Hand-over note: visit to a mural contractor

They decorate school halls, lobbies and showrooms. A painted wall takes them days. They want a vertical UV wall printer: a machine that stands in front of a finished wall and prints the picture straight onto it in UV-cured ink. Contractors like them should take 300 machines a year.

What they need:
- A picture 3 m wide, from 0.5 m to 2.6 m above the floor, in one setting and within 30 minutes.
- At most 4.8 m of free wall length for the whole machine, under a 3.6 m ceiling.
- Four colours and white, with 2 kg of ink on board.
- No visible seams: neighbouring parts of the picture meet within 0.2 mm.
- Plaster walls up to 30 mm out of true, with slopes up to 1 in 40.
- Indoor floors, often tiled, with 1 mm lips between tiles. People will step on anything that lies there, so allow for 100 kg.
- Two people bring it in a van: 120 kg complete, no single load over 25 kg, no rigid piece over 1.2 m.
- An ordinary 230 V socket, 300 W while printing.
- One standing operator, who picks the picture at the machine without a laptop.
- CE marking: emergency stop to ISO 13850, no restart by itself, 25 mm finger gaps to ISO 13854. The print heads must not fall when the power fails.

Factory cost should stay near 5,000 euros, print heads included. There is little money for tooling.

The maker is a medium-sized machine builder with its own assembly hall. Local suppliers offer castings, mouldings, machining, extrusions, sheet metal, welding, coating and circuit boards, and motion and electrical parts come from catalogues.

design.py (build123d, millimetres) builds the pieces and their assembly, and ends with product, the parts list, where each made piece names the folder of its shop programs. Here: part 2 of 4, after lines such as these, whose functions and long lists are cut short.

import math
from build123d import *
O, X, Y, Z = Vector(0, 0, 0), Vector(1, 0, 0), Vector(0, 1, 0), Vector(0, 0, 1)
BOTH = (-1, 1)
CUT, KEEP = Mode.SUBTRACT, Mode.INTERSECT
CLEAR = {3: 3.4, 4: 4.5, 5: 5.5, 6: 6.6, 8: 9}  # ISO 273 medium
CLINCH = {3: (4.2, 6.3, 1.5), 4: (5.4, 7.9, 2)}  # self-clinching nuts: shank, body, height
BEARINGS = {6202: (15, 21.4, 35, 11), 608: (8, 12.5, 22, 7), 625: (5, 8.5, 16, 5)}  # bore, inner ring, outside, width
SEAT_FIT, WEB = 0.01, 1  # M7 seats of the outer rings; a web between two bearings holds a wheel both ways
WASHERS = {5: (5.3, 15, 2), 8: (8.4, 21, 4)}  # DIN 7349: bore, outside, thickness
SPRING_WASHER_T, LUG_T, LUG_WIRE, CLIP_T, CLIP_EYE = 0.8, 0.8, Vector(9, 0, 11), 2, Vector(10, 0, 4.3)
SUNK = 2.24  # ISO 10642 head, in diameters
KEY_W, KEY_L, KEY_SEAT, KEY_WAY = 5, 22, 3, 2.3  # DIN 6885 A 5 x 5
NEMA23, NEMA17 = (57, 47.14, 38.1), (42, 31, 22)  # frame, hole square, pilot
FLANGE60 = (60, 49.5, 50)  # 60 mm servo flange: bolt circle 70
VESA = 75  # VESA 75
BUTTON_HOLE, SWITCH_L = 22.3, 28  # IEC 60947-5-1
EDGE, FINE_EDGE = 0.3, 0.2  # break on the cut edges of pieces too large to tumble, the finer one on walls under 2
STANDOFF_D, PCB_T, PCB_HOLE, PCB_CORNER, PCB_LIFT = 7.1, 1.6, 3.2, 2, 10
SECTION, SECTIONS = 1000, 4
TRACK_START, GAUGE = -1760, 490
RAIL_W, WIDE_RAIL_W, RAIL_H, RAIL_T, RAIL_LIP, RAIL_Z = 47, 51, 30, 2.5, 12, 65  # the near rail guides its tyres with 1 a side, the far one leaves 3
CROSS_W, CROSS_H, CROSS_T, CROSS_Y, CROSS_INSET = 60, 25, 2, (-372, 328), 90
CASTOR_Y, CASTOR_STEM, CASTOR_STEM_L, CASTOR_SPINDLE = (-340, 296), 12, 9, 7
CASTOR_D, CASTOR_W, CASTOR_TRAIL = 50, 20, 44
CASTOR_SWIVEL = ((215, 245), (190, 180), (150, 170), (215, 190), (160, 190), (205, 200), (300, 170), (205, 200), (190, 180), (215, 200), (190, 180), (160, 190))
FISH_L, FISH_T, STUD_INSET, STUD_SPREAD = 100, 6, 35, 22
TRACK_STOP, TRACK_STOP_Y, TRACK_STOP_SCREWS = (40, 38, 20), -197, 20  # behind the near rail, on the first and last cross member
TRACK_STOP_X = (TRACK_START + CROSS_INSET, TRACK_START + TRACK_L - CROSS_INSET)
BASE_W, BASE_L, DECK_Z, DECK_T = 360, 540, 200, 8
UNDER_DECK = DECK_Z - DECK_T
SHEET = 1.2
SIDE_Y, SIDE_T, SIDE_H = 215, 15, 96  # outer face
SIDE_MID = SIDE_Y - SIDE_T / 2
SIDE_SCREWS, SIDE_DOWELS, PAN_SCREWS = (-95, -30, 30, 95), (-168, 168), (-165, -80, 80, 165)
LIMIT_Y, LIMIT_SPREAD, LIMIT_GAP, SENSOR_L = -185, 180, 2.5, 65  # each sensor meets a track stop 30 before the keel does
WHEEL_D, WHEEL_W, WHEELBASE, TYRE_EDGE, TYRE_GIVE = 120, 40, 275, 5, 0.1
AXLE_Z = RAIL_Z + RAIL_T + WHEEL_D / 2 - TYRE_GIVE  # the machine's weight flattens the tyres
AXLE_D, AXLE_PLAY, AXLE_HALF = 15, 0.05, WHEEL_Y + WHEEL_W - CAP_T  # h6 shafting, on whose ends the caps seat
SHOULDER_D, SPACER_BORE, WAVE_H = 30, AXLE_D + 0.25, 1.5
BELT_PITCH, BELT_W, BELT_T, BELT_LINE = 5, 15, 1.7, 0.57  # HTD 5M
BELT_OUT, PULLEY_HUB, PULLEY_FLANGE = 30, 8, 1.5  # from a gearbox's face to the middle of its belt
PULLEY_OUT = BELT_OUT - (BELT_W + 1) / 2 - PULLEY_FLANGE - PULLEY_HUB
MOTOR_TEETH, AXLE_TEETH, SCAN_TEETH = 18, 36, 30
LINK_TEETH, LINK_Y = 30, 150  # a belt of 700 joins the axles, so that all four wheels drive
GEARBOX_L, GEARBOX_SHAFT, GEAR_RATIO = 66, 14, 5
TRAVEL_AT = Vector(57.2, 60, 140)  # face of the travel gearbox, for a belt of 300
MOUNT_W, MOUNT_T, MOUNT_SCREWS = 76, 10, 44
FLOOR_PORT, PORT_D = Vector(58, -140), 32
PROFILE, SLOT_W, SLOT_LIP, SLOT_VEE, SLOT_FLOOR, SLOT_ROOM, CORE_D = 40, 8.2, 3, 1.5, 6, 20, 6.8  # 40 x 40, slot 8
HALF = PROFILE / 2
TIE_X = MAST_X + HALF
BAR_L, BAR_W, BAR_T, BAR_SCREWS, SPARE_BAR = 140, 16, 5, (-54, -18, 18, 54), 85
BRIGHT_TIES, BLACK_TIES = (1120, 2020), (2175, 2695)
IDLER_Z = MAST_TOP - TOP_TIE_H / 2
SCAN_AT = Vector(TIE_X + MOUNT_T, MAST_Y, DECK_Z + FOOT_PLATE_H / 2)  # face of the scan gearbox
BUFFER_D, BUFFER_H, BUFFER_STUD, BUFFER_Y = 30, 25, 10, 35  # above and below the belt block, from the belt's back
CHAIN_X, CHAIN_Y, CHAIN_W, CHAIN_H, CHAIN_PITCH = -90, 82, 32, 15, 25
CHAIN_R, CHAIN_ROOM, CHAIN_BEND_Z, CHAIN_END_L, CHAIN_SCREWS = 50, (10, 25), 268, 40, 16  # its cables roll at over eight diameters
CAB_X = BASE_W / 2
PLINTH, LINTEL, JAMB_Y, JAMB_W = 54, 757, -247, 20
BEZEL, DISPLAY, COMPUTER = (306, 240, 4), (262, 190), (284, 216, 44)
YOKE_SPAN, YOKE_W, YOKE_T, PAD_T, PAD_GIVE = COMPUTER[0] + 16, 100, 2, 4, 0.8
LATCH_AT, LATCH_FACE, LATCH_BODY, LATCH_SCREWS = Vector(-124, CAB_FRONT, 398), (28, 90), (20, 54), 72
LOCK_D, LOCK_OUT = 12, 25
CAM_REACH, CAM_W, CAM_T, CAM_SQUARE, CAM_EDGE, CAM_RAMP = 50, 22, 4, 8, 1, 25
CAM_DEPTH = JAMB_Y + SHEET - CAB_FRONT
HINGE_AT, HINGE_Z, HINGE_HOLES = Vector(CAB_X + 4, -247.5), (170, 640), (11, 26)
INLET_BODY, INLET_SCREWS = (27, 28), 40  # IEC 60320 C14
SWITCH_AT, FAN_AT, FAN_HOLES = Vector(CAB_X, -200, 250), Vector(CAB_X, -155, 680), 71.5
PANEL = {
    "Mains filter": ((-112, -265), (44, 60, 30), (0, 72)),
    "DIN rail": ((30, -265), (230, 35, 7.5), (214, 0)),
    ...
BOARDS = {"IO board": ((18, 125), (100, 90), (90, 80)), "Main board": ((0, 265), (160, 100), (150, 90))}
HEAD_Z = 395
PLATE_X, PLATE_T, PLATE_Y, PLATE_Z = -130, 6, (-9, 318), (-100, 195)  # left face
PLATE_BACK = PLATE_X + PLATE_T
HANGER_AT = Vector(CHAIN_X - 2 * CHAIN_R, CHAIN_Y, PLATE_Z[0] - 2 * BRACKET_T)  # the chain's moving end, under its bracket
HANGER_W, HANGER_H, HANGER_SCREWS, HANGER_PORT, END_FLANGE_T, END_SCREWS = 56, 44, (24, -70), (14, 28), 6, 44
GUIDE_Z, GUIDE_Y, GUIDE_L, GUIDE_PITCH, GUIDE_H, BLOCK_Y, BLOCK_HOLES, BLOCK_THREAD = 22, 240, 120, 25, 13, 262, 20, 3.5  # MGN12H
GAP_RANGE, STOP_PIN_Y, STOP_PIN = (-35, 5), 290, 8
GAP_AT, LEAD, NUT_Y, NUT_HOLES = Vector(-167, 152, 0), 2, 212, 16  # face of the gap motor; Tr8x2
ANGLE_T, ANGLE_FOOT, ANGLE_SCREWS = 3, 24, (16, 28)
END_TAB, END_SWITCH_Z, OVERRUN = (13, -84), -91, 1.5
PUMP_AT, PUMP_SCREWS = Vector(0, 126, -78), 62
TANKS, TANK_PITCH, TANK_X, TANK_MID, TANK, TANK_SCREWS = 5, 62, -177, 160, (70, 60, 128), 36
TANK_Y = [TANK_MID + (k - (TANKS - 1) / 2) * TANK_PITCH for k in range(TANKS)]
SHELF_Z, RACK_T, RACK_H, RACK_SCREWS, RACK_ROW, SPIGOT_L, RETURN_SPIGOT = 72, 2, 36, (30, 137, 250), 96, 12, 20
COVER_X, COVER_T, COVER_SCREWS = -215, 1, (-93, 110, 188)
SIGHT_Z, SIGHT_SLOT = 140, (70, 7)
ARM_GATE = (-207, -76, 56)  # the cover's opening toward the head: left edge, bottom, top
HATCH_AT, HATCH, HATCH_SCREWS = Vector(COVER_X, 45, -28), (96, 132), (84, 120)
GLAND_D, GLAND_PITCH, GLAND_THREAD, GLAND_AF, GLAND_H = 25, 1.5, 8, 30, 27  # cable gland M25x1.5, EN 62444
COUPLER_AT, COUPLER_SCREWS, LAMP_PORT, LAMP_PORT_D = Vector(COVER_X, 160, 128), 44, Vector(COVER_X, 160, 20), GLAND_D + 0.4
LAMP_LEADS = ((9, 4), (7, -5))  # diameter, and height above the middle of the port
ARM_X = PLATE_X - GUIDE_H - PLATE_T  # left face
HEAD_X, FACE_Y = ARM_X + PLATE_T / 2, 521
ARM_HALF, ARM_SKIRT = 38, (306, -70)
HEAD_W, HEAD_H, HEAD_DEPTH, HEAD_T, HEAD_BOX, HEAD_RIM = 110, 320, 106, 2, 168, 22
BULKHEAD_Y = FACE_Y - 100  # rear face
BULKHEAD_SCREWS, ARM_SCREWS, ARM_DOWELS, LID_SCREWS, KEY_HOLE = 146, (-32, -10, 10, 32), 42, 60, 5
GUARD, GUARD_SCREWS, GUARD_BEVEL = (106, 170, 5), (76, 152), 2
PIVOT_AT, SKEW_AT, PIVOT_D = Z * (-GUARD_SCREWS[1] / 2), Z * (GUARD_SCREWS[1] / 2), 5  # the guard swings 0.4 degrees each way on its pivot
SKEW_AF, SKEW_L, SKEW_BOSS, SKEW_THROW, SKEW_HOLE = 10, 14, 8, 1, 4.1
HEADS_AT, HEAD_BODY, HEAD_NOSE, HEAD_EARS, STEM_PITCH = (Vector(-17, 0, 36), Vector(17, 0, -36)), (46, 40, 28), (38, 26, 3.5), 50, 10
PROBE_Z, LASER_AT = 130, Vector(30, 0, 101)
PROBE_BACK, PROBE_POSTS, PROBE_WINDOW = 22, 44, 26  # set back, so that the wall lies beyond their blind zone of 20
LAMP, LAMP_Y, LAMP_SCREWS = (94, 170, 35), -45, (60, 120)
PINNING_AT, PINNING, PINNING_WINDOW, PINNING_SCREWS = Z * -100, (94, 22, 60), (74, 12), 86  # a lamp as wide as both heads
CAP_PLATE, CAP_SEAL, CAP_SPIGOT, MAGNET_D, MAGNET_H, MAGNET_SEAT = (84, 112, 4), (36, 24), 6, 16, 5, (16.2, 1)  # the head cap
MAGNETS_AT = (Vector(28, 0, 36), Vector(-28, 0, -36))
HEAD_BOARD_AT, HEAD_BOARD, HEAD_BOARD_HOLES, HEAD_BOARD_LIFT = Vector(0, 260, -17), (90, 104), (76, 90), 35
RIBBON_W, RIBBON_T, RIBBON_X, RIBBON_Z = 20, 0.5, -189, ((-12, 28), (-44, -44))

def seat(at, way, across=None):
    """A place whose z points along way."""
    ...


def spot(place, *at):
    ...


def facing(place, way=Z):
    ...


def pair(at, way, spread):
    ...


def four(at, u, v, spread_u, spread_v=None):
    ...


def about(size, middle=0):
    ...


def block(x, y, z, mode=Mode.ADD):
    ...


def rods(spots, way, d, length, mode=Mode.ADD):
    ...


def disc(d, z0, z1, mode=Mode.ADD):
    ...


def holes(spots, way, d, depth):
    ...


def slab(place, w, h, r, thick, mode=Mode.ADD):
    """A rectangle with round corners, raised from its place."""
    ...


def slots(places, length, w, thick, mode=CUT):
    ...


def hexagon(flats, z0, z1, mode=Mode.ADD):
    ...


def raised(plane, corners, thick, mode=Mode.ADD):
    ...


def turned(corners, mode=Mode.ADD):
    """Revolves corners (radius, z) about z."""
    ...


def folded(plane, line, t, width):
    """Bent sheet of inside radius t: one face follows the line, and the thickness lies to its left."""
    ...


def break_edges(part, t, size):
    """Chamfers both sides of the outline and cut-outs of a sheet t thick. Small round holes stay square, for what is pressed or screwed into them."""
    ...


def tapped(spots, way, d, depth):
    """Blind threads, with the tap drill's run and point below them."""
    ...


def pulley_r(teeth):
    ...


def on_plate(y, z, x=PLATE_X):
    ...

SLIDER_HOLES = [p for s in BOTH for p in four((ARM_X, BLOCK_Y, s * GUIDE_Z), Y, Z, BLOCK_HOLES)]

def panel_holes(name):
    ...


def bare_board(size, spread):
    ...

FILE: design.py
def make_tank_rack():
    width, under = TANKS * TANK_PITCH, SHELF_Z - RACK_T
    with BuildPart() as p:
        folded(Plane.XZ.offset(-TANK_MID - width / 2), [(TANK_X - TANK[0] / 2, under), (PLATE_X, under), (PLATE_X, under + RACK_H)], RACK_T, width)
        holes([on_plate(y, RACK_ROW) for y in RACK_SCREWS], -X, CLEAR[4], RACK_T)
        holes([Vector(TANK_X, y, under) for y in TANK_Y] + pair((TANK_X, TANK_Y[0], under), X, 2 * RETURN_SPIGOT), Z, 10, RACK_T)
        holes([h for y in TANK_Y for h in pair((TANK_X, y, under), Y, TANK_SCREWS)], Z, CLEAR[4], RACK_T)
    return p.part


def make_carriage_cover(edge=FINE_EDGE):
    y0, y1, (z0, z1), corner = PLATE_Y[0] - COVER_T, PLATE_Y[1] + COVER_T, PLATE_Z, 2 * COVER_T + 0.5
    left, low, high = ARM_GATE
    with BuildPart() as p:
        folded(Plane.XY.offset(z0 + corner), [(PLATE_BACK + 2, y1), (COVER_X, y1), (COVER_X, y0), (PLATE_BACK + 2, y0)], COVER_T, z1 - z0 - corner)
        folded(Plane.XZ.offset(corner - y1), [(COVER_X, z1), (COVER_X, z0), (PLATE_X - 4, z0)], COVER_T, y1 - y0 - 2 * corner)
        raised(Plane.XZ.offset(-y1), [(left, low, 4), (0, low), (0, high), (left, high, 4)], COVER_T, CUT)
        slab(Pos(PLATE_X, CHAIN_Y, z0), 2 * (PLATE_X - HANGER_AT.X) + CHAIN_H, CHAIN_W, 4, COVER_T, CUT)  # slides past the chain's cables
        slots([seat(q, X, Z) for y in TANK_Y for q in pair((COVER_X, y, SIGHT_Z), Y, TANK_PITCH / 2)], *SIGHT_SLOT, COVER_T)
        slab(seat(HATCH_AT, X), HATCH[0] - 26, HATCH[1] - 26, 5, COVER_T, CUT)
        holes(four(HATCH_AT, Y, Z, *HATCH_SCREWS) + pair(COUPLER_AT, Z, COUPLER_SCREWS), X, CLINCH[3][0], COVER_T)
        holes([LAMP_PORT], X, LAMP_PORT_D, COVER_T)
        holes([on_plate(y, z, PLATE_X + PLATE_T / 2) for y in (y0, PLATE_Y[1]) for z in COVER_SCREWS], Y, CLEAR[3], COVER_T)
        break_edges(p.part, COVER_T, edge)
    return p.part


def make_hatch():
    with BuildPart() as p:
        slab(Pos(), *HATCH, 3, COVER_T)
        holes(four(O, X, Y, *HATCH_SCREWS), Z, CLEAR[3], COVER_T)
    return p.part


# ================================================================ made pieces: head unit
def make_head_arm():
    (step, low), (tab_w, tab_z) = ARM_SKIRT, END_TAB
    with BuildPart() as p:
        outline = [(NUT_Y, tab_z, 2), (NUT_Y + tab_w, tab_z, 2), (NUT_Y + tab_w, low, 3), (step, low, 3), (step, -ARM_HALF, 6), (BULKHEAD_Y, -ARM_HALF), (BULKHEAD_Y, ARM_HALF), (NUT_Y, ARM_HALF, 2)]
        raised(Plane.YZ.offset(ARM_X), outline, PLATE_T)
        slots([seat((ARM_X, STOP_PIN_Y - sum(GAP_RANGE) / 2), X)], GAP_RANGE[1] - GAP_RANGE[0] + STOP_PIN, STOP_PIN + 1, PLATE_T)
        holes(SLIDER_HOLES, X, CLEAR[3], PLATE_T)
        holes(pair((ARM_X, NUT_Y + ANGLE_SCREWS[0]), Z, ANGLE_SCREWS[1]), X, 4, PLATE_T)
        holes(four(HEAD_BOARD_AT + X * ARM_X, Y, Z, *HEAD_BOARD_HOLES), X, 3, PLATE_T)
        tapped([Vector(HEAD_X, BULKHEAD_Y, z) for z in ARM_SCREWS], -Y, 3, 11)
        holes(pair((HEAD_X, BULKHEAD_Y), Z, ARM_DOWELS), -Y, 3, 8)
    return p.part


def make_bulkhead():
    a, b = about(HEAD_W - 2 * HEAD_T)
    with BuildPart() as p:
        slab(seat(O, Y), b - a, HEAD_BOX, 1, PLATE_T)
        way = [(a + 7, 62, 4), (34, 62, 4), (34, ARM_HALF + 1, 4), (-9, ARM_HALF + 1, 4)]  # tubes and ribbons pass round the arm
        raised(Plane.XZ.offset(-PLATE_T), way + [(u, -v, r) for u, v, r in way[::-1]], PLATE_T, CUT)
        holes([Z * z for z in ARM_SCREWS], Y, CLEAR[3], PLATE_T)
        holes(pair(O, Z, ARM_DOWELS), Y, 3, PLATE_T)
        holes([SKEW_AT, *four(O, X, Z, *GUARD_SCREWS)], Y, KEY_HOLE, PLATE_T)  # a key reaches the guard's screws through these
        for s in BOTH:
            tapped(pair((s * b, PLATE_T / 2), Z, BULKHEAD_SCREWS), X * -s, 3, 8)
            tapped(pair((0, PLATE_T / 2, s * HEAD_BOX / 2), X, LID_SCREWS), Z * -s, 3, 8)
    return p.part


def lamp_holes():
    return four((-HEAD_W / 2, LAMP_Y), Y, Z, *LAMP_SCREWS)


def make_head_shroud(edge=EDGE):
    """Its face toward the wall lies on y = 0."""
    a, b = about(HEAD_W)
    with BuildPart() as p:
        folded(Plane.XY.offset(-HEAD_H / 2), [(b, -HEAD_DEPTH), (b, 0), (a, 0), (a, -HEAD_DEPTH)], HEAD_T, HEAD_H)
        block((a, b), (-HEAD_DEPTH, -HEAD_RIM), (HEAD_BOX / 2 + HEAD_T, HEAD_H / 2), CUT)
        slab(seat(O, -Y), 84, 136, 2, HEAD_T, CUT)
        holes([PIVOT_AT], -Y, PIVOT_D + 0.2, HEAD_T)
        holes(pair(PIVOT_AT, X, GUARD_SCREWS[0]), -Y, CLEAR[4], HEAD_T)
        slots([seat(SKEW_AT, -Y, Z)], SKEW_BOSS + 2 * SKEW_THROW + 0.4, SKEW_BOSS + 0.2, HEAD_T)
        slots([seat(q, -Y) for q in pair(SKEW_AT, X, GUARD_SCREWS[0])], CLEAR[4] + 2 * SKEW_THROW, CLEAR[4], HEAD_T)
        slab(seat(PINNING_AT, -Y), PINNING_WINDOW[0] + 1, PINNING_WINDOW[1] + 1, 1, HEAD_T, CUT)
        holes(pair(PINNING_AT, X, PINNING_SCREWS), -Y, CLEAR[3], HEAD_T)
        holes(pair(O, Z, 2 * PROBE_Z), -Y, PROBE_WINDOW, HEAD_T)
        holes(four(O, X, Z, PROBE_POSTS, 2 * PROBE_Z), -Y, STANDOFF_D, HEAD_T)
        holes([LASER_AT], -Y, 12.3, HEAD_T)
        holes(lamp_holes(), X, CLINCH[4][0], HEAD_T)
        holes(pair((a, BULKHEAD_Y + PLATE_T / 2 - FACE_Y), Z, BULKHEAD_SCREWS), X, CLEAR[3], HEAD_W)
        break_edges(p.part, HEAD_T, edge)
    return p.part


def make_probe_plate():
    with BuildPart() as p:
        slab(Pos(), PROBE_POSTS + 16, 30, 5, HEAD_T)
        holes([O], Z, 18.3, HEAD_T)
        holes(pair(O, X, PROBE_POSTS), Z, CLEAR[5], HEAD_T)
    return p.part


def make_head_lid():
    with BuildPart() as p:
        slab(Pos(0, -HEAD_DEPTH / 2 - HEAD_T), HEAD_W - 2 * HEAD_T - 1, HEAD_DEPTH - 2 * HEAD_T, 2, HEAD_T)
        holes(pair((0, BULKHEAD_Y + PLATE_T / 2 - FACE_Y), X, LID_SCREWS), Z, CLEAR[3], HEAD_T)
    return p.part


def make_nozzle_guard():
    """Its windows locate the heads, whose nozzles lie 0.3 behind its face. Its steel is magnetic, and two seats take the head cap's magnets."""
    with BuildPart() as p:
        slab(seat(O, Y), *GUARD[:2], 5, GUARD[2])
        chamfer(p.faces().sort_by(Axis.Y)[-1].edges(), GUARD_BEVEL)
        for at in HEADS_AT:
            slab(seat(at, Y), *HEAD_NOSE, GUARD[2], CUT)
            holes(pair(at, Z, HEAD_EARS), Y, 3, GUARD[2])
        holes([SKEW_AT, *four(O, X, Z, *GUARD_SCREWS)], Y, 4, GUARD[2])
        holes([PIVOT_AT], Y, PIVOT_D, GUARD[2])
        holes([q + Y * GUARD[2] for q in MAGNETS_AT], -Y, *MAGNET_SEAT)
    return p.part


def make_skew_eccentric():
    """Turned in the shroud's slot, it squares the nozzle rows to the scan."""
    with BuildPart() as p:
        hexagon(SKEW_AF, 0, SKEW_L)
        disc(SKEW_BOSS, 0.2 - HEAD_T, 0)
        holes([Vector(0, SKEW_THROW, SKEW_L)], -Z, SKEW_HOLE, SKEW_L + HEAD_T)
    return p.part


def make_cap_plate():
    """Carries a seal for each head. On the guard it keeps light and dust off the nozzles, and a syringe on its spigots draws ink through them."""
    w, h, t = CAP_PLATE
    with BuildPart() as p:
        slab(seat(O, Y), w, h, 5, t)
        holes(HEADS_AT, Y, CAP_SPIGOT + 0.3, t)
        holes(MAGNETS_AT, Y, CLEAR[4], t)
    return p.part


# ================================================================ standard parts
def make_cap_screw(d, length):
    head, key = {3: (5.5, 2.5), 4: (7, 3), 5: (8.5, 4), 6: (10, 5), 8: (13, 6)}[d]
    with BuildPart() as p:
        disc(d, -length, 0)
        disc(head, 0, d)
        hexagon(key, d / 2, d, CUT)
    return p.part


def make_button_screw(d, length):
    head, key = {3: (5.7, 2), 4: (7.6, 2.5), 5: (9.5, 3), 6: (10.5, 4)}[d]
    with BuildPart() as p:
        turned([(0, -length), (d / 2, -length), (d / 2, 0), (head / 2, 0), (0.46 * head, 0.22 * d), (0.24 * head, 0.55 * d), (0, 0.55 * d)])
        hexagon(key, 0.2 * d, d, CUT)
    return p.part


def make_sunk_screw(d, length):
    with BuildPart() as p:
        turned([(0, -length), (d / 2, -length), (d / 2, (1 - SUNK) * d / 2), (SUNK * d / 2, 0), (0, 0)])
        hexagon(0.6 * d, -0.4 * d, 0, CUT)
    return p.part


def make_set_screw(d, length):
    with BuildPart() as p:
        disc(d, -length, 0)
        hexagon(d / 2, -0.4 * length, 0, CUT)
    return p.part


def make_stud(d, length):
    with BuildPart() as p:
        disc(d, 0, length)
    return p.part


def make_dowel(d, length):
    with BuildPart() as p:
        disc(d, 0, length)
        chamfer(p.edges().filter_by(GeomType.CIRCLE), 0.4)
    return p.part


NUTS = {4: (7, 3.2), 5: (8, 4.7), 8: (13, 6.8), 12: (17, 4), 16: (19, 3), 18: (24, 4), 20: (23, 3), 22: (27, 5), 25: (32, 6)}  # across flats, height


def make_nut(d):
    with BuildPart() as p:
        hexagon(NUTS[d][0], 0, NUTS[d][1])
        disc(d, 0, NUTS[d][1], CUT)
    return p.part


def make_thin_nut():
    with BuildPart() as p:
        hexagon(18, 0, 6)
        disc(CASTOR_STEM, 0, 6, CUT)
    return p.part


def make_lock_nut(d):
    flats, high = NUTS[d]
    with BuildPart() as p:
        hexagon(flats, 0, high)
        disc(0.9 * flats, high, high + 0.3 * d)
        disc(d, 0, 2 * high, CUT)
    return p.part


def flat_ring(bore, outside, thick):
    with BuildPart() as p:
        disc(outside, 0, thick)
        disc(bore, 0, thick, CUT)
    return p.part


def make_washer(d):
    return flat_ring(*WASHERS[d])


def make_lock_washer():
    return flat_ring(4.3, 8, LUG_T)


def make_spring_washer():
    return flat_ring(3.1, 6.2, SPRING_WASHER_T)


def make_wave_washer():
    return flat_ring(AXLE_D + 0.5, 21, WAVE_H)


def make_shim(d):
    return flat_ring(d + 0.1, round(1.5 * d), WEB)


def make_cable_clip():
    with BuildPart() as p:
        block((-5, CLIP_EYE.X), about(10), (0, CLIP_T))
        rods([CLIP_EYE - Y * 5], Y, 2 * CLIP_EYE.Z - 0.2, 10)
        holes([CLIP_EYE - Y * 5], Y, 6, 10)
        disc(4.3, 0, CLIP_T, CUT)
    return p.part


def make_earth_lug():
    with BuildPart() as p:
        disc(8, 0, LUG_T)
        block((0, LUG_WIRE.X), about(4), (0, LUG_T))
        rods([LUG_WIRE], -Z, 4.6, LUG_WIRE.Z)
        disc(4.3, 0, LUG_T, CUT)
    return p.part


def make_clinch_nut(d):
    shank, outside, high = CLINCH[d]
    with BuildPart() as p:
        turned([(d / 2, -0.9), (shank / 2, -0.9), (shank / 2, 0), (outside / 2, 0), (outside / 2, high), (d / 2, high)])
    return p.part


def make_standoff(d, length):
    with BuildPart() as p:
        disc(STANDOFF_D, 0, length)
        disc(d, 0, length, CUT)
    return p.part


def make_pillar(d, length):
    with BuildPart() as p:
        hexagon(5.5, 0, length)
        disc(d, -5, 0)
        disc(d, length - 7, length, CUT)
    return p.part


def make_inner_ring(number):
    bore, ring, _, width = BEARINGS[number]
    with BuildPart() as p:
        disc(ring, 0, width)
        disc(bore, 0, width, CUT)
    return p.part


def make_outer_ring(number):
    _, ring, outside, width = BEARINGS[number]
    with BuildPart() as p:
        disc(outside, 0, width)
        chamfer(p.edges().filter_by(GeomType.CIRCLE), 0.3)
        disc(ring + 0.1, 0, width, CUT)
    return p.part


def make_key():
    with BuildPart() as p:
        slots([Pos()], KEY_L, KEY_W, KEY_W, Mode.ADD)
    return p.part


def make_slot_nut():
    """Its shoulders bear under the slot's lips at z = 0."""
    with BuildPart() as p:
        block(about(16), about(16), (-6, 0))
        block(about(SLOT_W - 0.4), about(16), (0, 1.4))
        disc(6, -6, 2, CUT)
    return p.part


def make_grommet():
    r, wall = PORT_D / 2, SHEET
    with BuildPart() as p:
        turned([(r - 3, -wall - 2), (r + 1.5, -wall - 2), (r + 1.5, -wall), (r, -wall), (r, 0), (r + 3, 0), (r + 3, 2), (r - 3, 2)])
    return p.part


def make_lamp_gland():
    """Its insert grips both lamp leads, so that a pull on their loops ends in the cover."""
    r = GLAND_AF / 2 - 0.5
    with BuildPart() as p:
        disc(GLAND_D, -GLAND_THREAD, 8)
        hexagon(GLAND_AF, 0, 5)
        turned([(0, 8), (r, 8), (r, GLAND_H, 5), (0, GLAND_H)])
        hexagon(GLAND_AF, 8, 19)
        disc(GLAND_D - 6, -GLAND_THREAD, 12, CUT)
        for d, lift in LAMP_LEADS:
            holes([Y * lift], Z, d, GLAND_H)
    return p.part


# ================================================================ bought units: running gear
CASTOR_H = RAIL_Z - CROSS_T
CASTOR_AXLE = Vector(CASTOR_TRAIL, 0, CASTOR_D / 2 - CASTOR_H)


def make_castor_plate():
    """Upper race with a hollow stem, through which a key turns the levelling foot."""
    with BuildPart() as p:
        disc(46, -4, 0)
        disc(CASTOR_STEM, 0, CASTOR_STEM_L)
        disc(CASTOR_SPINDLE + 0.1, -4, CASTOR_STEM_L, CUT)
    return p.part


def make_castor_fork():
    """Swivel fork with a levelling foot on its axis, and a thread guard on each side of the wheel."""
    x, z, inside = CASTOR_AXLE.X, CASTOR_AXLE.Z, CASTOR_W / 2 + 1
    with BuildPart() as p:
        disc(CASTOR_SPINDLE, -4, CASTOR_STEM_L - 3)
        turned([(0, -CASTOR_H), (18, -CASTOR_H), (18, 4 - CASTOR_H), (5, 9 - CASTOR_H), (5, -16), (22, -16), (22, -4), (0, -4)])
        block((0, 26), about(2 * inside), (-16, -13))
        for y in (-inside - 2, inside):
            raised(Plane.XZ.offset(y), [(-16, -13), (-16, -26, 6), (x - 12, z - 9, 10), (x + 9, z - 9, 8), (x + 9, z + 8, 8), (30, -13)], 2)
        for s in BOTH:
            rods([CASTOR_AXLE + Y * (s * inside)], Y * -s, 32, 0.7)
        rods([CASTOR_AXLE - Y * 15], Y, 8, 30)
        hexagon(4, 0, CASTOR_STEM_L, CUT)
    return p.part


def make_castor_wheel():
    with BuildPart() as p:
        rods([CASTOR_AXLE - Y * (CASTOR_W / 2)], Y, CASTOR_D, CASTOR_W)
        chamfer(p.edges().filter_by(GeomType.CIRCLE), 3)
        holes([CASTOR_AXLE - Y * CASTOR_W], Y, 8.1, 2 * CASTOR_W)
    return p.part


PINCH = Vector(10.5, 2.5, 10 - GEARBOX_L)  # the screw that draws the input collar onto the motor shaft


def gearbox_case(motor, screw):
    frame, square, pilot = FLANGE60
    slab(Pos(Z * -12), frame, frame, 4, 12)
    disc(frame - 2, -GEARBOX_L, 0)
    slab(Pos(Z * -GEARBOX_L), frame, frame, 4, 18)
    disc(pilot - 0.04, 0, 3)
    holes(four(O, X, Y, square), -Z, 5, 12)
    holes(four(Z * -GEARBOX_L, X, Y, motor[1]), Z, screw, 14)
    disc(motor[2] + 0.04, -GEARBOX_L, 4 - GEARBOX_L, CUT)
    disc(30, -GEARBOX_L, -24, CUT)
    disc(GEARBOX_SHAFT + 0.06, -24, 3, CUT)
    holes([PINCH], Y, 6.5, frame)


def make_travel_gearbox():
    with BuildPart() as p:
        gearbox_case(NEMA23, 4)
    return p.part


def make_scan_gearbox():
    with BuildPart() as p:
        gearbox_case(FLANGE60, 5)
    return p.part


def make_gearbox_output():
    with BuildPart() as p:
        disc(GEARBOX_SHAFT, -25, 40)
        disc(29, -30, -24.05)
        slots([seat((GEARBOX_SHAFT / 2 - KEY_SEAT, 0, 27), X, Z)], KEY_L, KEY_W, KEY_W, Mode.ADD)
    return p.part


def make_gearbox_input(bore):
    with BuildPart() as p:
        disc(29.9, 5 - GEARBOX_L, -30.1)
        disc(bore, -GEARBOX_L, -34, CUT)
        block((0, 15), about(1), (-GEARBOX_L, -40), CUT)
        holes([PINCH], Y, 6, 15)
        holes([PINCH], -Y, CLEAR[3], PINCH.Y)
        holes([PINCH], -Y, 3, 18)
    return p.part


def motor_case(flange, screw, length, shaft):
    """Square motor with its corners fluted for the screws; its face lies on z = 0."""
    frame, square, pilot = flange
    slab(Pos(Z * -length), frame, frame, 4, length)
    for q in four(Z * -length, X, Y, square + 6):
        slab(Pos(q), 17, 17, 4, length - 6, CUT)
    holes(four(O, X, Y, square), -Z, CLEAR[screw], 6)
    disc(pilot, 0, 2)
    disc(shaft + 0.06, -10, 2, CUT)
    disc(30.2, -50.05, -9.95, CUT)


STEPPER_L, SERVO_L, SERVO_PLUGS = 78, 140, (40, 75, 110)


def make_travel_motor():
    with BuildPart() as p:
        motor_case(NEMA23, 4, STEPPER_L, 8)
        rods(pair(Z * -STEPPER_L, X, 12), -Z, 10, 4)
    return p.part


def make_scan_motor():
    with BuildPart() as p:
        motor_case(FLANGE60, 5, SERVO_L, 14)
        rods([Vector(FLANGE60[0] / 2, 0, -z) for z in SERVO_PLUGS], X, 15, 14)  # power, brake, encoder
    return p.part


def make_rotor(shaft, out):
    with BuildPart() as p:
        disc(30, -50, -10)
        disc(shaft, -10, out)
    return p.part


def make_pulley(teeth, bore):
    r, start = pulley_r(teeth), PULLEY_HUB + PULLEY_FLANGE
    end = start + BELT_W + 1
    with BuildPart() as p:
        with BuildSketch(Plane.XY.offset(start)):
            Circle(r)
            with PolarLocations(r - 0.6, teeth):
                Circle(1.55, mode=CUT)
        extrude(amount=end - start)
        disc(bore + 13, 0, PULLEY_HUB)
        for z in (PULLEY_HUB, end):
            disc(round(2 * r + 5), z, z + PULLEY_FLANGE)
        disc(bore, 0, end + PULLEY_FLANGE, CUT)
        block((0, bore / 2 + KEY_WAY), about(KEY_W), (0, end + PULLEY_FLANGE), CUT)
        holes([Z * (PULLEY_HUB / 2)], Y, 4, bore + 7)
    return p.part


def belt_loop(r0, r1, span):
    lean = math.degrees(math.acos((r0 - r1) / span))
    with BuildSketch(Plane.XY.offset(-BELT_W / 2)) as loop:
        for more, mode in ((BELT_T, Mode.ADD), (0, CUT)):
            a, b = ([X * x + X.rotate(Axis.Z, s * lean) * (r + more) for s in BOTH] for x, r in ((0, r0), (span, r1)))
            with BuildLine():
                ThreePointArc(a[1], X * -(r0 + more), a[0])
                Line(a[0], b[0])
                ThreePointArc(b[0], X * (span + r1 + more), b[1])
                Line(b[1], a[1])
            make_face(mode=mode)
    extrude(loop.sketch, BELT_W, dir=Z)


TRAVEL_SPAN = Vector(WHEELBASE / 2 - TRAVEL_AT.X, 0, AXLE_Z - TRAVEL_AT.Z)


def make_travel_belt():
    with BuildPart() as p:
        belt_loop(pulley_r(MOTOR_TEETH), pulley_r(AXLE_TEETH), TRAVEL_SPAN.length)
    return p.part


def make_link_belt():
    with BuildPart() as p:
        belt_loop(pulley_r(LINK_TEETH), pulley_r(LINK_TEETH), WHEELBASE)
    return p.part


def make_scan_belt():
    with BuildPart() as p:
        belt_loop(pulley_r(SCAN_TEETH), pulley_r(SCAN_TEETH), IDLER_Z - SCAN_AT.Z)
    return p.part


def make_buffer():
    with BuildPart() as p:
        disc(BUFFER_D, 0, BUFFER_H)
        disc(6, -BUFFER_STUD, 0)
    return p.part


def make_cable_chain():
    """It hangs from its end link at the origin."""
    low, top, pad = CHAIN_BEND_Z - BRIGHT_TIES[1], CHAIN_END_L // 2, TIE_X - CHAIN_X
    with BuildPart() as p:
        block((0, pad), about(CHAIN_W), about(CHAIN_END_L))
        for h, w, mode in ((CHAIN_H, CHAIN_W, Mode.ADD), (*CHAIN_ROOM, CUT)):
            block(about(h), about(w), (low, top), mode)
            with BuildSketch(Plane.XY.offset(low)):
                Rectangle(h, w)
            revolve(axis=Axis((-CHAIN_R, 0, low), Y), revolution_arc=180, mode=mode)
        with Locations(*[Z * z for z in range(low + 12, -top - 8, CHAIN_PITCH)]):
            Box(CHAIN_H, CHAIN_ROOM[1], 13, mode=CUT)
        holes(pair(O, Z, CHAIN_SCREWS), X, CLEAR[4], pad)
        holes(pair(X * (pad - 3), Z, CHAIN_SCREWS), -X, 8.5, CHAIN_H)
    return p.part


def make_chain_end():
    """The moving end link; its flange bears on z = 0."""
    low = CHAIN_BEND_Z - HEAD_Z - HANGER_AT.Z
    with BuildPart() as p:
        block(about(CHAIN_H), about(CHAIN_W), (low, 0))
        slab(Pos(), CHAIN_H, HANGER_W, 3, -END_FLANGE_T)
        block(about(CHAIN_ROOM[0]), about(CHAIN_ROOM[1]), (low, 0), CUT)
        holes(pair(O, Y, END_SCREWS), -Z, 4, END_FLANGE_T)
    return p.part


def guide_section(play):
    half = [(6 + play, 0), (6 + play, 4 + play), (5 + play, 5), (6 + play, 6 - play), (6 + play, 8 + play)]
    return half + [(-u, v) for u, v in half[::-1]]


def make_guide_rail():
    spots = [X * (k * GUIDE_PITCH) for k in range(-2, 3)]
    with BuildPart() as p:
        raised(Plane.YZ.offset(-GUIDE_L / 2), guide_section(0), GUIDE_L)
        holes(spots, Z, 3.5, 8)
        holes([q + Z * 3.5 for q in spots], Z, 6, 5)
    return p.part


def make_guide_block():
    with BuildPart() as p:
        along = BLOCK_Y - GUIDE_Y
        block(about(32, along), about(27), (3, GUIDE_H))
        block(about(45, along), about(26), (3, GUIDE_H - 0.5))
        raised(Plane.YZ.offset(-GUIDE_L / 2), guide_section(0.03), GUIDE_L, CUT)
        holes(four((along, 0, GUIDE_H), X, Y, BLOCK_HOLES), -Z, 3, BLOCK_THREAD + 0.5)
    return p.part


def make_gap_motor():
    frame, square, pilot = NEMA17
    with BuildPart() as p:
        block(about(frame), about(frame), (-40, 0))
        chamfer(p.edges().filter_by(Axis.Z), 4)
        disc(pilot, 0, 2)
        holes(four(O, X, Y, square), -Z, 3, 5)
        disc(8.06, -6, 2, CUT)
        disc(22.2, -34.05, -5.95, CUT)
    return p.part

def make_lead_screw():
    with BuildPart() as p:
        disc(22, -34, -6)
        disc(8, -6, 90)
    return p.part


def make_lead_nut():
    face = NUT_Y - GAP_AT.Y
    with BuildPart() as p:
        disc(22, face - 4, face)
        disc(10.2, face - 14, face + 5)
        disc(8, face - 14, face + 5, CUT)
        holes(pair(Z * face, Y, NUT_HOLES), -Z, 3, 4)
    return p.part


# ================================================================ bought units: cabinet
def make_touch_computer():
    with BuildPart() as p:
        slab(Pos(), *BEZEL[:2], 5, BEZEL[2])
        chamfer(p.faces().sort_by(Axis.Z)[-1].edges(), 1)
        slab(Pos(), *COMPUTER[:2], 4, -COMPUTER[2])
        block(about(DISPLAY[0]), about(DISPLAY[1]), (BEZEL[2] - 2, BEZEL[2]), CUT)
        holes(four(Z * -COMPUTER[2], X, Y, VESA), Z, 4, 8)
    return p.part


def make_display():
    with BuildPart() as p:
        block(about(DISPLAY[0]), about(DISPLAY[1]), (BEZEL[2] - 2, BEZEL[2] - 0.5))
    return p.part


def make_yoke_pad():
    with BuildPart() as p:
        block(about(YOKE_T + 3), about(YOKE_W), (-6, PAD_T))
        block(about(YOKE_T), about(YOKE_W), (-6, 0), CUT)
    return p.part


def make_stop_guard():
    with BuildPart() as p:
        turned([(BUTTON_HOLE / 2, 0), (34, 0), (43, 12, 8), (43, 48), (39, 48), (39, 13, 5), (31, 2), (BUTTON_HOLE / 2, 2)])
        raised(Plane.YZ.offset(-50), [(-22, 16, 10), (22, 16, 10), (30, 50), (-30, 50)], 100, CUT)
    return p.part


def make_stop_switch():
    with BuildPart() as p:
        turned([(0, -SWITCH_L), (10.5, -SWITCH_L), (10.5, -12), (11, -12), (11, 2), (15, 2), (15, 14), (6.05, 14), (6.05, 2), (0, 2)])
    return p.part


def make_stop_mushroom():
    with BuildPart() as p:
        turned([(0, 6), (6, 6), (6, 22), (20, 22), (20, 33, 5), (0, 36)])
    return p.part


def make_main_switch():
    with BuildPart() as p:
        turned([(0, -SWITCH_L), (10.5, -SWITCH_L), (10.5, -12), (11, -12), (11, 0), (15, 0), (15, 8), (0, 8)])
        block(about(6), about(28), (8, 20))
    return p.part


def make_reset_button():
    with BuildPart() as p:
        turned([(0, -SWITCH_L), (10.5, -SWITCH_L), (10.5, -12), (11, -12), (11, 0), (15, 0), (15, 10, 2), (11, 10), (11, 8), (0, 8)])
    return p.part


def make_mains_inlet():
    with BuildPart() as p:
        slab(Pos(), 50, 32, 12, 3)
        slab(Pos(), *INLET_BODY, 2, -24)
        slab(Pos(Z * 3), 23, 16, 2, -18, CUT)
        holes(pair(O, X, INLET_SCREWS), Z, CLEAR[3], 3)
    return p.part


def make_cord_plug():
    with BuildPart() as p:
        slab(Pos(Z * -15), 23, 16, 2, 40)
        turned([(0, 25), (7, 25), (5, 42), (0, 42)])
    return p.part


def make_round_socket(d):
    with BuildPart() as p:
        disc(d, -9, 10)
        disc(d + 3, 0, 2)
    return p.part


def make_round_plug(d):
    r = d / 2
    with BuildPart() as p:
        turned([(r, 3), (r + 1.5, 3), (r + 1.5, 14), (r - 0.5, 14), (r - 0.5, 30), (5, 36), (0, 36), (0, 10), (r, 10)])
    return p.part


def make_fan():
    with BuildPart() as p:
        slab(Pos(), 80, 80, 4, 25)
        disc(76, 0, 25, CUT)
        disc(32, 2, 25)
        with Locations(*[Rot(0, 0, k * 360 / 7) * Pos(25, 0, 11) * Rot(40, 0, 0) for k in range(7)]):
            Box(23, 18, 1.2)
        block(about(78), about(5), (22, 25))
        block(about(5), about(78), (22, 25))
        holes(four(O, X, Y, FAN_HOLES), Z, CLEAR[4], 25)
    return p.part


def hinge_leaf(side):
    """The pin lies on the z axis."""
    face = CAB_X - HINGE_AT.X
    block((face, face + 3), (side * 4.2, side * 19), about(40))
    holes(pair((face, side * HINGE_HOLES[0]), Z, HINGE_HOLES[1]), X, CLEAR[4], 3)


def make_frame_leaf():
    with BuildPart() as p:
        hinge_leaf(1)
        disc(4, -20, 20)
        for z in ((-20, -10), (10, 20)):
            disc(7.6, *z)
            block((-3.5, -1), (0, 5), z)
    return p.part


def make_door_leaf():
    with BuildPart() as p:
        hinge_leaf(-1)
        disc(7.6, *about(19.9))
        block((-3.5, -1), (0, -5), about(19.9))
        disc(4.08, -10, 10, CUT)
    return p.part


def make_door_seal():
    with BuildPart() as p:
        block((3, 9), (-3, 0), (PLINTH + 8, LINTEL - 8))  # the door's lip squeezes it by a third
    return p.part


def make_latch():
    with BuildPart() as p:
        slots([seat(O, Z, Y)], LATCH_FACE[1], LATCH_FACE[0], 7, Mode.ADD)
        chamfer(p.faces().sort_by(Axis.Z)[-1].edges(), 1.5)
        slab(Pos(), *LATCH_BODY, 3, -18)
        holes(pair(O, Y, LATCH_SCREWS), Z, 4, 6)
        disc(12.1, -18, 7, CUT)
    return p.part


def make_latch_handle():
    with BuildPart() as p:
        slots([seat(Z * 7.05, Z, Y)], 68, 16, 3, Mode.ADD)
        rods(pair(Z * 10, Y, 2 * LOCK_OUT), Z, LOCK_D, 1.5)  # lock cylinder above, release button below
        block(about(1.5), about(7, LOCK_OUT), (8, 12), CUT)
        disc(12, -CAM_DEPTH, 8)
        disc(16, -CAM_DEPTH, -18.05)
        block(about(CAM_SQUARE), about(CAM_SQUARE), (-CAM_DEPTH - CAM_T + 0.2, -CAM_DEPTH))
        disc(5, -CAM_DEPTH - CAM_T, 8 - CAM_DEPTH, CUT)
    return p.part


def panel_case(name, ledge=0):
    """A case on a fixing plate; if ledge is given, its front has vent slits and, at its lower end, a row of terminal pockets that high."""
    _, (w, h, d), _ = PANEL[name]
    block(about(w), about(h + 24), (0, 2))
    holes(panel_holes(name), Z, CLEAR[4], 2)
    block(about(w), about(h), (0, d))
    if ledge:
        with Locations((0, (ledge - h) / 2, d)):
            with GridLocations(9.5, 0, int(w / 9.5) - 2, 1):
                Box(8, ledge, 3, mode=CUT)
        with Locations((0, h / 6, d)):
            with GridLocations(8, 0, int(w / 8) - 2, 1):
                Box(3, h / 2, 2, mode=CUT)
    return w, h, d


def make_mains_filter():
    with BuildPart() as p:
        panel_case("Mains filter")
    return p.part


def make_braking_resistor():
    with BuildPart() as p:
        w, h, d = panel_case("Braking resistor")
        with Locations(Z * d):
            with GridLocations(w / 4, 0, 4, 1):
                Box(3, h, 4, mode=CUT)
    return p.part


def make_logic_supply():
    with BuildPart() as p:
        panel_case("Logic supply", 14)
    return p.part


def make_head_supply():
    with BuildPart() as p:
        panel_case("Head supply", 14)
    return p.part


def make_lamp_driver():
    with BuildPart() as p:
        panel_case("Lamp driver", 14)
    return p.part


def finned_case(name):
    w, h, d = panel_case(name)
    with Locations(*[(w / 2, 0, z) for z in range(10, d - 10, 8)]):
        Box(16, h, 5, mode=CUT)


def make_stepper_drive():
    with BuildPart() as p:
        finned_case("Stepper drive")
    return p.part


def make_servo_drive():
    with BuildPart() as p:
        finned_case("Servo drive")
    return p.part


def make_din_rail():
    length, w, h = PANEL["DIN rail"][1]
    half = [(13.5, 0), (13.5, h - 1), (w / 2, h - 1), (w / 2, h), (12.5, h), (12.5, 2)]
    with BuildPart() as p:
        raised(Plane.YZ.offset(-length / 2), half + [(-u, v) for u, v in half[::-1]], length)
        holes(panel_holes("DIN rail"), Z, CLEAR[4], 2)
    return p.part


MODULES = {"Breaker": (-80, 36), "Terminal row": (-20, 62), "Safety relay": (36, 22.5), "Contactor": (78, 36)}  # place along the rail, width
MODULE_SHOULDER = 50


def rail_module(name, nose):
    w, (_, rail, h) = MODULES[name][1], PANEL["DIN rail"][1]
    block(about(w), about(82), (h - 2.5, MODULE_SHOULDER))
    block(about(w), about(45), (h, nose))
    block(about(w), about(rail), (h - 1, h), CUT)
    block(about(w), about(rail - 1.2), (0, h), CUT)


def make_breaker():
    with BuildPart() as p:
        rail_module("Breaker", 72)
        block(about(30), (2, 10), (72, 80))
    return p.part


def make_safety_relay():
    with BuildPart() as p:
        rail_module("Safety relay", 100)
    return p.part


def make_contactor():
    with BuildPart() as p:
        rail_module("Contactor", 68)
    return p.part


def make_terminal_row():
    with BuildPart() as p:
        rail_module("Terminal row", 54)
        holes([Vector((k - 4.5) * 6.2, s * 12, 54) for k in range(10) for s in BOTH], -Z, 4, 5)
    return p.part


def make_main_board():
    with BuildPart() as p:
        bare_board(*BOARDS["Main board"][1:])
        block(about(27), about(27), (PCB_T, 4))
        block((25, 47), about(10), (PCB_T, 3))
        block(about(130), about(9, -42), (PCB_T, 12))
        block(about(110), about(14, 40), (PCB_T, 12))
    return p.part


# ================================================================ bought units: printing
def make_home_sensor():
    with BuildPart() as p:
        disc(12, 0, SENSOR_L)
    return p.part


def make_end_switch():
    with BuildPart() as p:
        block(about(12), (-5, 20), (0, 4))
        block(about(12), (5, 20), (0, 12))
        disc(CLEAR[3], 0, 4, CUT)
    return p.part


def make_ink_pump():
    with BuildPart() as p:
        block(about(PUMP_SCREWS + 8), about(20), (0, 2))
        block((-26, -4), about(30), (0, 30))
        rods([Vector(-4, 0, 15)], X, 27, 29)
        rods(pair((-15, 15, 16), Z, 14), Y, 5, 6)
        holes(pair(O, X, PUMP_SCREWS), Z, CLEAR[3], 2)
    return p.part


def tank_body(neck, spigots):
    w, l, h = TANK
    slab(Pos(), w, l, 6, h)
    disc(36, h, h + neck)
    rods(spigots, -Z, 7, SPIGOT_L)
    slab(Pos(Z * 9), w - 4, l - 4, 4, h - 11, CUT)
    disc(30, h - 2, h + neck, CUT)
    holes([q + Z * 9 for q in spigots], -Z, 2.5, SPIGOT_L + 9)
    holes(pair(O, Y, TANK_SCREWS), Z, 4, 7.5)


NECK, WHITE_NECK = 18, 6


def make_ink_tank():
    with BuildPart() as p:
        tank_body(NECK, [O])
    return p.part


def make_white_tank():
    with BuildPart() as p:
        tank_body(WHITE_NECK, [O, X * -RETURN_SPIGOT])
        rods([X * RETURN_SPIGOT], -Z, 8, 6)  # socket of the stirrer in its floor
    return p.part


def make_tank_cap(neck=NECK):
    with BuildPart() as p:
        disc(44, 1, neck + 2)
        chamfer(p.edges().sort_by(Axis.Z)[-1], 1)
        disc(36, 1, neck, CUT)
        disc(1.5, neck, neck + 2, CUT)  # vent
    return p.part


def make_white_cap():
    return make_tank_cap(WHITE_NECK)


STEMS = [Vector((k - 1.5) * STEM_PITCH, -HEAD_BODY[2]) for k in range(4)]
RIBBON_SOCKET = 1.5 - HEAD_BODY[0] / 2


def make_print_head():
    """Its shoulder bears on the guard at y = 0; the nozzle rows lie along x."""
    w, h, d = HEAD_BODY
    with BuildPart() as p:
        block(about(w), (-d, 0), about(h))
        block(about(14), (-4, 0), about(HEAD_EARS + 9))
        slab(seat(O, Y), HEAD_NOSE[0] - 0.1, HEAD_NOSE[1] - 0.1, HEAD_NOSE[2], GUARD[2] - 0.3)
        rods(STEMS, -Y, 3, 7)
        holes(pair(O, Z, HEAD_EARS), -Y, CLEAR[3], 4)
        block(about(RIBBON_T, RIBBON_SOCKET), (-d, 4 - d), about(RIBBON_W, -8), CUT)
    return p.part


DAMPER_L, DAMPER_INLET = 38, 11


def make_damper():
    with BuildPart() as p:
        block(about(9), (6 - DAMPER_L, 0), about(30))
        rods([Z * DAMPER_INLET], -Y, 6, DAMPER_L)
        holes([O], -Y, 3, 8)
    return p.part


BRIDGE_L = 18


def make_ink_bridge():
    """An H piece on both white dampers, through which the pump's flow returns to the tank."""
    with BuildPart() as p:
        block(about(2 * STEM_PITCH - 1), (6 - BRIDGE_L, 5), about(9))
        rods(pair(O, X, STEM_PITCH), -Y, 4, BRIDGE_L)
        holes(pair(O, X, STEM_PITCH), Y, 6, 5)
        holes(pair(O, X, STEM_PITCH), -Y, 2.5, BRIDGE_L)
        holes([Vector(-STEM_PITCH / 2, -6)], X, 2, STEM_PITCH)
    return p.part


def make_stem_cap():
    with BuildPart() as p:
        rods([O], -Y, 5, 9)
        holes([O], -Y, 3, 7)
    return p.part


def make_head_heater():
    with BuildPart() as p:
        block(about(26), (-5, 0), about(36))
    return p.part


def make_head_board():
    """Drawn in the arm's directions; its underside lies on x = 0."""
    w, h = HEAD_BOARD
    socket = RIBBON_X - ARM_X + HEAD_BOARD_LIFT
    with BuildPart() as p:
        slab(seat(O, -X), w, h, 2, PCB_T)
        holes(four(O, Y, Z, *HEAD_BOARD_HOLES), -X, PCB_HOLE, PCB_T)
        for s in BOTH:
            block((-4, -PCB_T), about(40), about(26, s * 20))
            for k in range(-2, 3):
                block((-18, -4), about(40), about(2, s * 20 + 6 * k))
        block((-12, -PCB_T), (-w / 2, 10 - w / 2), about(50))
        for z, _ in RIBBON_Z:
            block((socket - 2, -PCB_T), (w / 2 - 7, w / 2), about(RIBBON_W + 4, z - HEAD_BOARD_AT.Z))
            block(about(RIBBON_T, socket), (w / 2 - 4, w / 2), about(RIBBON_W, z - HEAD_BOARD_AT.Z), CUT)
    return p.part


def ribbon(k):
    """A flat cable from the head board, bowed out to the left, to its head."""
    start, end = HEAD_BOARD_AT.Y + HEAD_BOARD[0] / 2 - 4, FACE_Y - HEAD_BODY[2] + 4
    x, (z0, z1) = HEAD_X + HEADS_AT[k].X + RIBBON_SOCKET, RIBBON_Z[k]
    with BuildSketch(Plane.XY.offset(-HEAD_BOX / 2)) as plan:
        with BuildLine():
            FilletPolyline((RIBBON_X, start), (RIBBON_X, 358), (-214, 376), (-214, 392), (-184, 410), (-184, 436), (x, 470), (x, end), radius=10)
        trace(line_width=RIBBON_T)
    extrude(plan.sketch, HEAD_BOX, dir=Z)
    run = [(start, z0), (370, z0), (412, z1), (end, z1)]
    raised(Plane.YZ.offset(-250), [(y, z - RIBBON_W / 2) for y, z in run] + [(y, z + RIBBON_W / 2) for y, z in run[::-1]], 150, KEEP)


def make_colour_ribbon():
    with BuildPart() as p:
        ribbon(0)
    return p.part


def make_white_ribbon():
    with BuildPart() as p:
        ribbon(1)
    return p.part


def make_uv_lamp():
    """It bears on z = 0 and shines toward -x."""
    w, h, d = LAMP
    with BuildPart() as p:
        slab(Pos(), w, h, 3, d)
        holes(four(O, X, Y, *LAMP_SCREWS), Z, CLEAR[4], d)
        holes(four(Z * d, X, Y, *LAMP_SCREWS), -Z, 8, 5)
        with Locations(*pair(Z * d, Y, 62)):
            with GridLocations(0, 7, 1, 6):
                Box(40, 4, 6, mode=CUT)  # fan grilles
        block((-w / 2, 2 - w / 2), about(100), about(20, d / 2), CUT)
    return p.part


def make_lamp_window():
    with BuildPart() as p:
        block((-LAMP[0] / 2, 2 - LAMP[0] / 2), about(100), about(20, LAMP[2] / 2))
    return p.part


def make_pinning_lamp():
    """It bears on z = 0 and shines toward -z."""
    w, h, d = PINNING
    with BuildPart() as p:
        slab(Pos(), w, h, 2, d)
        block(about(PINNING_WINDOW[0]), about(PINNING_WINDOW[1]), (0, 2), CUT)
        holes(pair(O, X, PINNING_SCREWS), Z, 3, 8)
        with Locations((0, -h / 2, d)):
            with GridLocations(6, 0, 13, 1):
                Box(3, 12, 2 * (d - 12), mode=CUT)  # fins
    return p.part


def make_pinning_window():
    with BuildPart() as p:
        block(about(PINNING_WINDOW[0]), about(PINNING_WINDOW[1]), (0, 2))
    return p.part


def make_cap_seal():
    """Its lip lies on y = 0. With the magnets in the guard's seats it is squeezed 0.7 onto a nozzle plate."""
    w, h = CAP_SEAL
    with BuildPart() as p:
        slab(seat(O, Y), w, h, 3, MAGNET_H)
        slab(seat(O, Y), w - 1.6, h - 1.6, 2.2, 3, CUT)
        rods([Y * MAGNET_H], Y, CAP_SPIGOT, 12)
        holes([O], Y, 4, MAGNET_H + 12)  # takes a syringe's Luer cone, ISO 80369-7
    return p.part


def make_pot_magnet():
    return flat_ring(4, MAGNET_D, MAGNET_H)


def make_gate_trim():
    """Lines the edge of the cover's opening, where tubes and leads slide through."""
    left, low, high = ARM_GATE
    with BuildPart() as p:
        for outside, inside, lip, mode in ((4, -1, 1, Mode.ADD), (4, 0, 0, CUT)):
            out, back = ([(PLATE_X - 4, low - k), (left - k, low - k, 4 + k), (left - k, high + k, 4 + k), (PLATE_X - 4, high + k)] for k in (outside, inside))
            raised(Plane.XZ.offset(-PLATE_Y[1] - COVER_T - lip), out + back[::-1], COVER_T + 2 * lip, mode)
    return p.part


def make_lamp_coupler():
    with BuildPart() as p:
        slab(Pos(), 20, COUPLER_SCREWS + 10, 4, 3.5)
        slab(Pos(), 20, 32, 4, 26)
        holes(pair(O, Y, COUPLER_SCREWS), Z, CLEAR[3], 3.5)
    return p.part


PROBE_L, LASER_L = 46, 42


def make_gap_probe():
    with BuildPart() as p:
        disc(18, 12 - PROBE_L, 4.5)
        disc(12, -PROBE_L, 0)  # M12 plug
    return p.part


def make_cross_laser():
    with BuildPart() as p:
        disc(12, -LASER_L, 4.5)
        disc(5, 2.5, 4.5, CUT)
    return p.part


# ================================================================ assembly
PLACES, BODIES, JOINS = {}, {"track": []}, []


class Bench:
    """The steps that build one group. Each call places copies and says from where they come."""

    def __init__(self, body, datum=O):
        self.body, self.datum, self.steps = body, Pos(datum), []

    def copy(self, name, place, body=None):
        PLACES.setdefault(name, []).append(self.datum * place)
        label = f"{name}-{len(PLACES[name])}"
        BODIES.setdefault(body or self.body, []).append(label)
        return label

    def step(self, labels, way, travel):
        self.steps.append({"put": labels, "from": list(way), "travel": travel} if self.steps else {"put": labels})
        return labels

    def after(self, *moves):
        """The last step's copies come in by these further moves, counted outward."""
        last = self.steps[-1]
        last["path"] = [list(Vector(last.pop("from")) * last.pop("travel")), *map(list, moves)]

    def put(self, name, places, way=Z, travel=60, body=None):
        return self.step([self.copy(name, place, body) for place in (places if isinstance(places, list) else [places])], way, travel)

    def unit(self, parts, places, way, travel=60):
        return self.step([self.copy(name, place, body) for place in (places if isinstance(places, list) else [places]) for name, body in parts.items()], way, travel)

    def fasten(self, name, spots, way, body=None):
        length = name.rpartition("x")[2]
        return self.put(name, [seat(p, way) for p in spots], way, 5 + (int(length) if length.isdigit() else 15), body)

    def lay(self, *labels):
        self.steps.append({"put": list(labels), "in_place": "threaded"})

    def mount(self, name, group, way, travel):
        self.steps.append({"group": name, "steps": group.steps})
        self.step(["@" + name], way, travel)


def copies(name, piece):
    return [place * piece for place in PLACES[name]]


def join(labels, onto, how):
    JOINS.extend([label, onto[0], how] for label in labels)


def slot_nuts(bench, profile, spots, length):
    """Slides nuts, each (side, height), down the slots of a profile from its upper end."""
    for height in sorted({h for _, h in spots}):
        bench.put("Slot nut", [profile * seat(side * (HALF - SLOT_LIP) + Z * h, side) for side, h in spots if h == height], facing(profile), length - height + 20)


def splice_bars(bench, profile, sides, height):
    places = [profile * seat(side * (HALF - SLOT_LIP) + Z * height, side) for side in sides]
    bench.put("Splice bar", places, facing(profile), 200)
    return places


def lock_bars(bench, places):
    for place in places:
        bench.put("Set screw M6x10", [place * Pos(0, y, SLOT_FLOOR + 10 - HALF + SLOT_LIP) for y in BAR_SCREWS], facing(place), 20)


def gear_motor(bench, axis, place, screw):
    """Gearbox, motor and pulley on a mount whose gearbox face is place."""
    way, title = facing(place), axis.title()
    rotor, shaft, back = f"{axis} rotor", f"{axis} shaft", place * Pos(Z * -GEARBOX_L)
    parts = bench.unit({f"{title} gearbox": None, f"{title} gearbox output": shaft, f"{title} gearbox input": rotor}, place, -way)
    bench.fasten("Cap screw M5x20", [spot(place, q) for q in four(Z * MOUNT_T, X, Y, FLANGE60[1])], way)
    join(bench.unit({f"{title} motor": None, f"{title} rotor": rotor}, back, -way, 35)[1:], parts[2:], "clamp")
    bench.fasten(f"Cap screw M{screw}x16", [spot(back, q) for q in four(Z * -6, X, Y, (NEMA23 if screw == 4 else FLANGE60)[1])], -way)
    bench.put("Cap screw M3x10", place * seat(PINCH, Y), facing(place, Y), 45, rotor)
    pulley(bench, f"{title} pulley", place, GEARBOX_SHAFT, shaft, 40)


def pulley(bench, name, place, bore, body, travel):
    bench.put(name, place * Pos(Z * PULLEY_OUT), facing(place), travel, body)
    bench.fasten("Set screw M4x6", [spot(place, 0, bore / 2 + 6, PULLEY_OUT + PULLEY_HUB / 2)], facing(place, Y), body)


def bearings(bench, number, places, inner, outer, travel):
    return bench.unit({f"Inner ring {number}": inner, f"Outer ring {number}": outer}, places, facing(places[0]), travel)


def on_twin_bearings(bench, name, number, middle, carrier):
    wheel = bench.put(name, seat(middle, X))
    for s in BOTH:
        if s > 0:
            bench.put(f"Shim {BEARINGS[number][0]}", seat(middle - X * (WEB / 2), X), X, 30, carrier)
        join(bearings(bench, number, [seat(middle + X * (s * WEB / 2), X * s)], carrier, None, 30)[1:], wheel, "press")
    return bench


def barrel_sensor(bench, name, tip, way, face, wall):
    """An M12 sensor between two nuts. Its lead leaves along way, and face lies on that side of the wall."""
    bench.put(name, seat(tip, way), way, 70)
    bench.put("Nut M12", seat(face, way), way, 70)
    bench.put("Nut M12", seat(face - way * wall, -way), -way, 60)


def fit_track():
    track, rails_y = Bench("track"), about(GAUGE)
    for k in range(SECTIONS):
        section, middle = Bench("track"), TRACK_START + (k + 0.5) * SECTION
        cross_x = sorted((*about(SECTION - 2 * CROSS_INSET, middle), middle))
        rails = section.step([section.copy(name, Pos(middle, y, RAIL_Z) * Rot(0, 0, turn)) for name, y, turn in zip(("Rail", "Wide rail"), rails_y, (0, 180))], Z, 60)  # lips outward
        members = section.put("Cross member", [Pos(x, 0, RAIL_Z) for x in cross_x], -Z, 30)
        for rail, y in zip(rails, rails_y):
            join(members, [rail], "weld")  # MIG
            join(section.put("Stud M5x15", [seat(q, -Z) for q in four((middle, y, RAIL_Z + RAIL_T), X, Y, SECTION - 2 * STUD_INSET, STUD_SPREAD)]), [rail], "press")
        castors = [(Pos(x, y, CASTOR_H), a) for x, angles in zip(cross_x, CASTOR_SWIVEL[3 * k:]) for y, a in zip(CASTOR_Y, angles)]
        section.step([section.copy(f"Castor {part}", place * Rot(0, 0, a * (part != "plate"))) for place, a in castors for part in ("plate", "fork", "wheel")], -Z, 30)
        section.fasten("Thin nut M12", [Vector(x, y, RAIL_Z) for x in cross_x for y in CASTOR_Y], Z)
        track.mount(f"section {k + 1}", section, Z, 100)
    joints = [Vector(TRACK_START + k * SECTION, y, RAIL_Z - FISH_T) for k in range(SECTIONS) for y in rails_y if k or y < 0]
    for s, y in zip(BOTH, rails_y):
        track.put("Rail splice", [Pos(q) for q in joints if q.Y == y], -Z, 14)
        track.after(Y * (-s * 100), Z * 100)
    track.fasten("Nut M5", [q for at in joints for q in four(at, X, Y, 2 * STUD_INSET, STUD_SPREAD) if q.X > TRACK_START], -Z)
    track.put("Track stop", [Pos(x, TRACK_STOP_Y, RAIL_Z) for x in TRACK_STOP_X])
    bolts = [q for x in TRACK_STOP_X for q in pair((x, TRACK_STOP_Y, RAIL_Z), X, TRACK_STOP_SCREWS)]
    track.fasten("Sunk screw M5x30", [q + Z * TRACK_STOP[2] for q in bolts], Z)
    track.fasten("Nut M5", [q - Z * CROSS_T for q in bolts], -Z)
    return track


AXLES = {"second axle": -WHEELBASE / 2, "drive axle": WHEELBASE / 2}


def fit_base_side(b, s):
    side, way = Bench("machine"), Y * s
    plate = side.put("Base side", seat((0, s * SIDE_Y, UNDER_DECK), way))
    for body, x in AXLES.items():
        join(bearings(side, 6202, [seat((x, s * (SIDE_Y - BEARINGS[6202][3]), AXLE_Z), way)], body, None, 20)[1:], plate, "press")
    b.mount(f"base side {s:+}", side, way, 70)
    join(b.put("Dowel 5x16", [Pos(x, s * SIDE_MID, UNDER_DECK - 8) for x in SIDE_DOWELS], Z, 25), plate, "press")
    b.fasten("Sunk screw M5x20", [Vector(x, s * SIDE_MID, DECK_Z) for x in SIDE_SCREWS], Z)
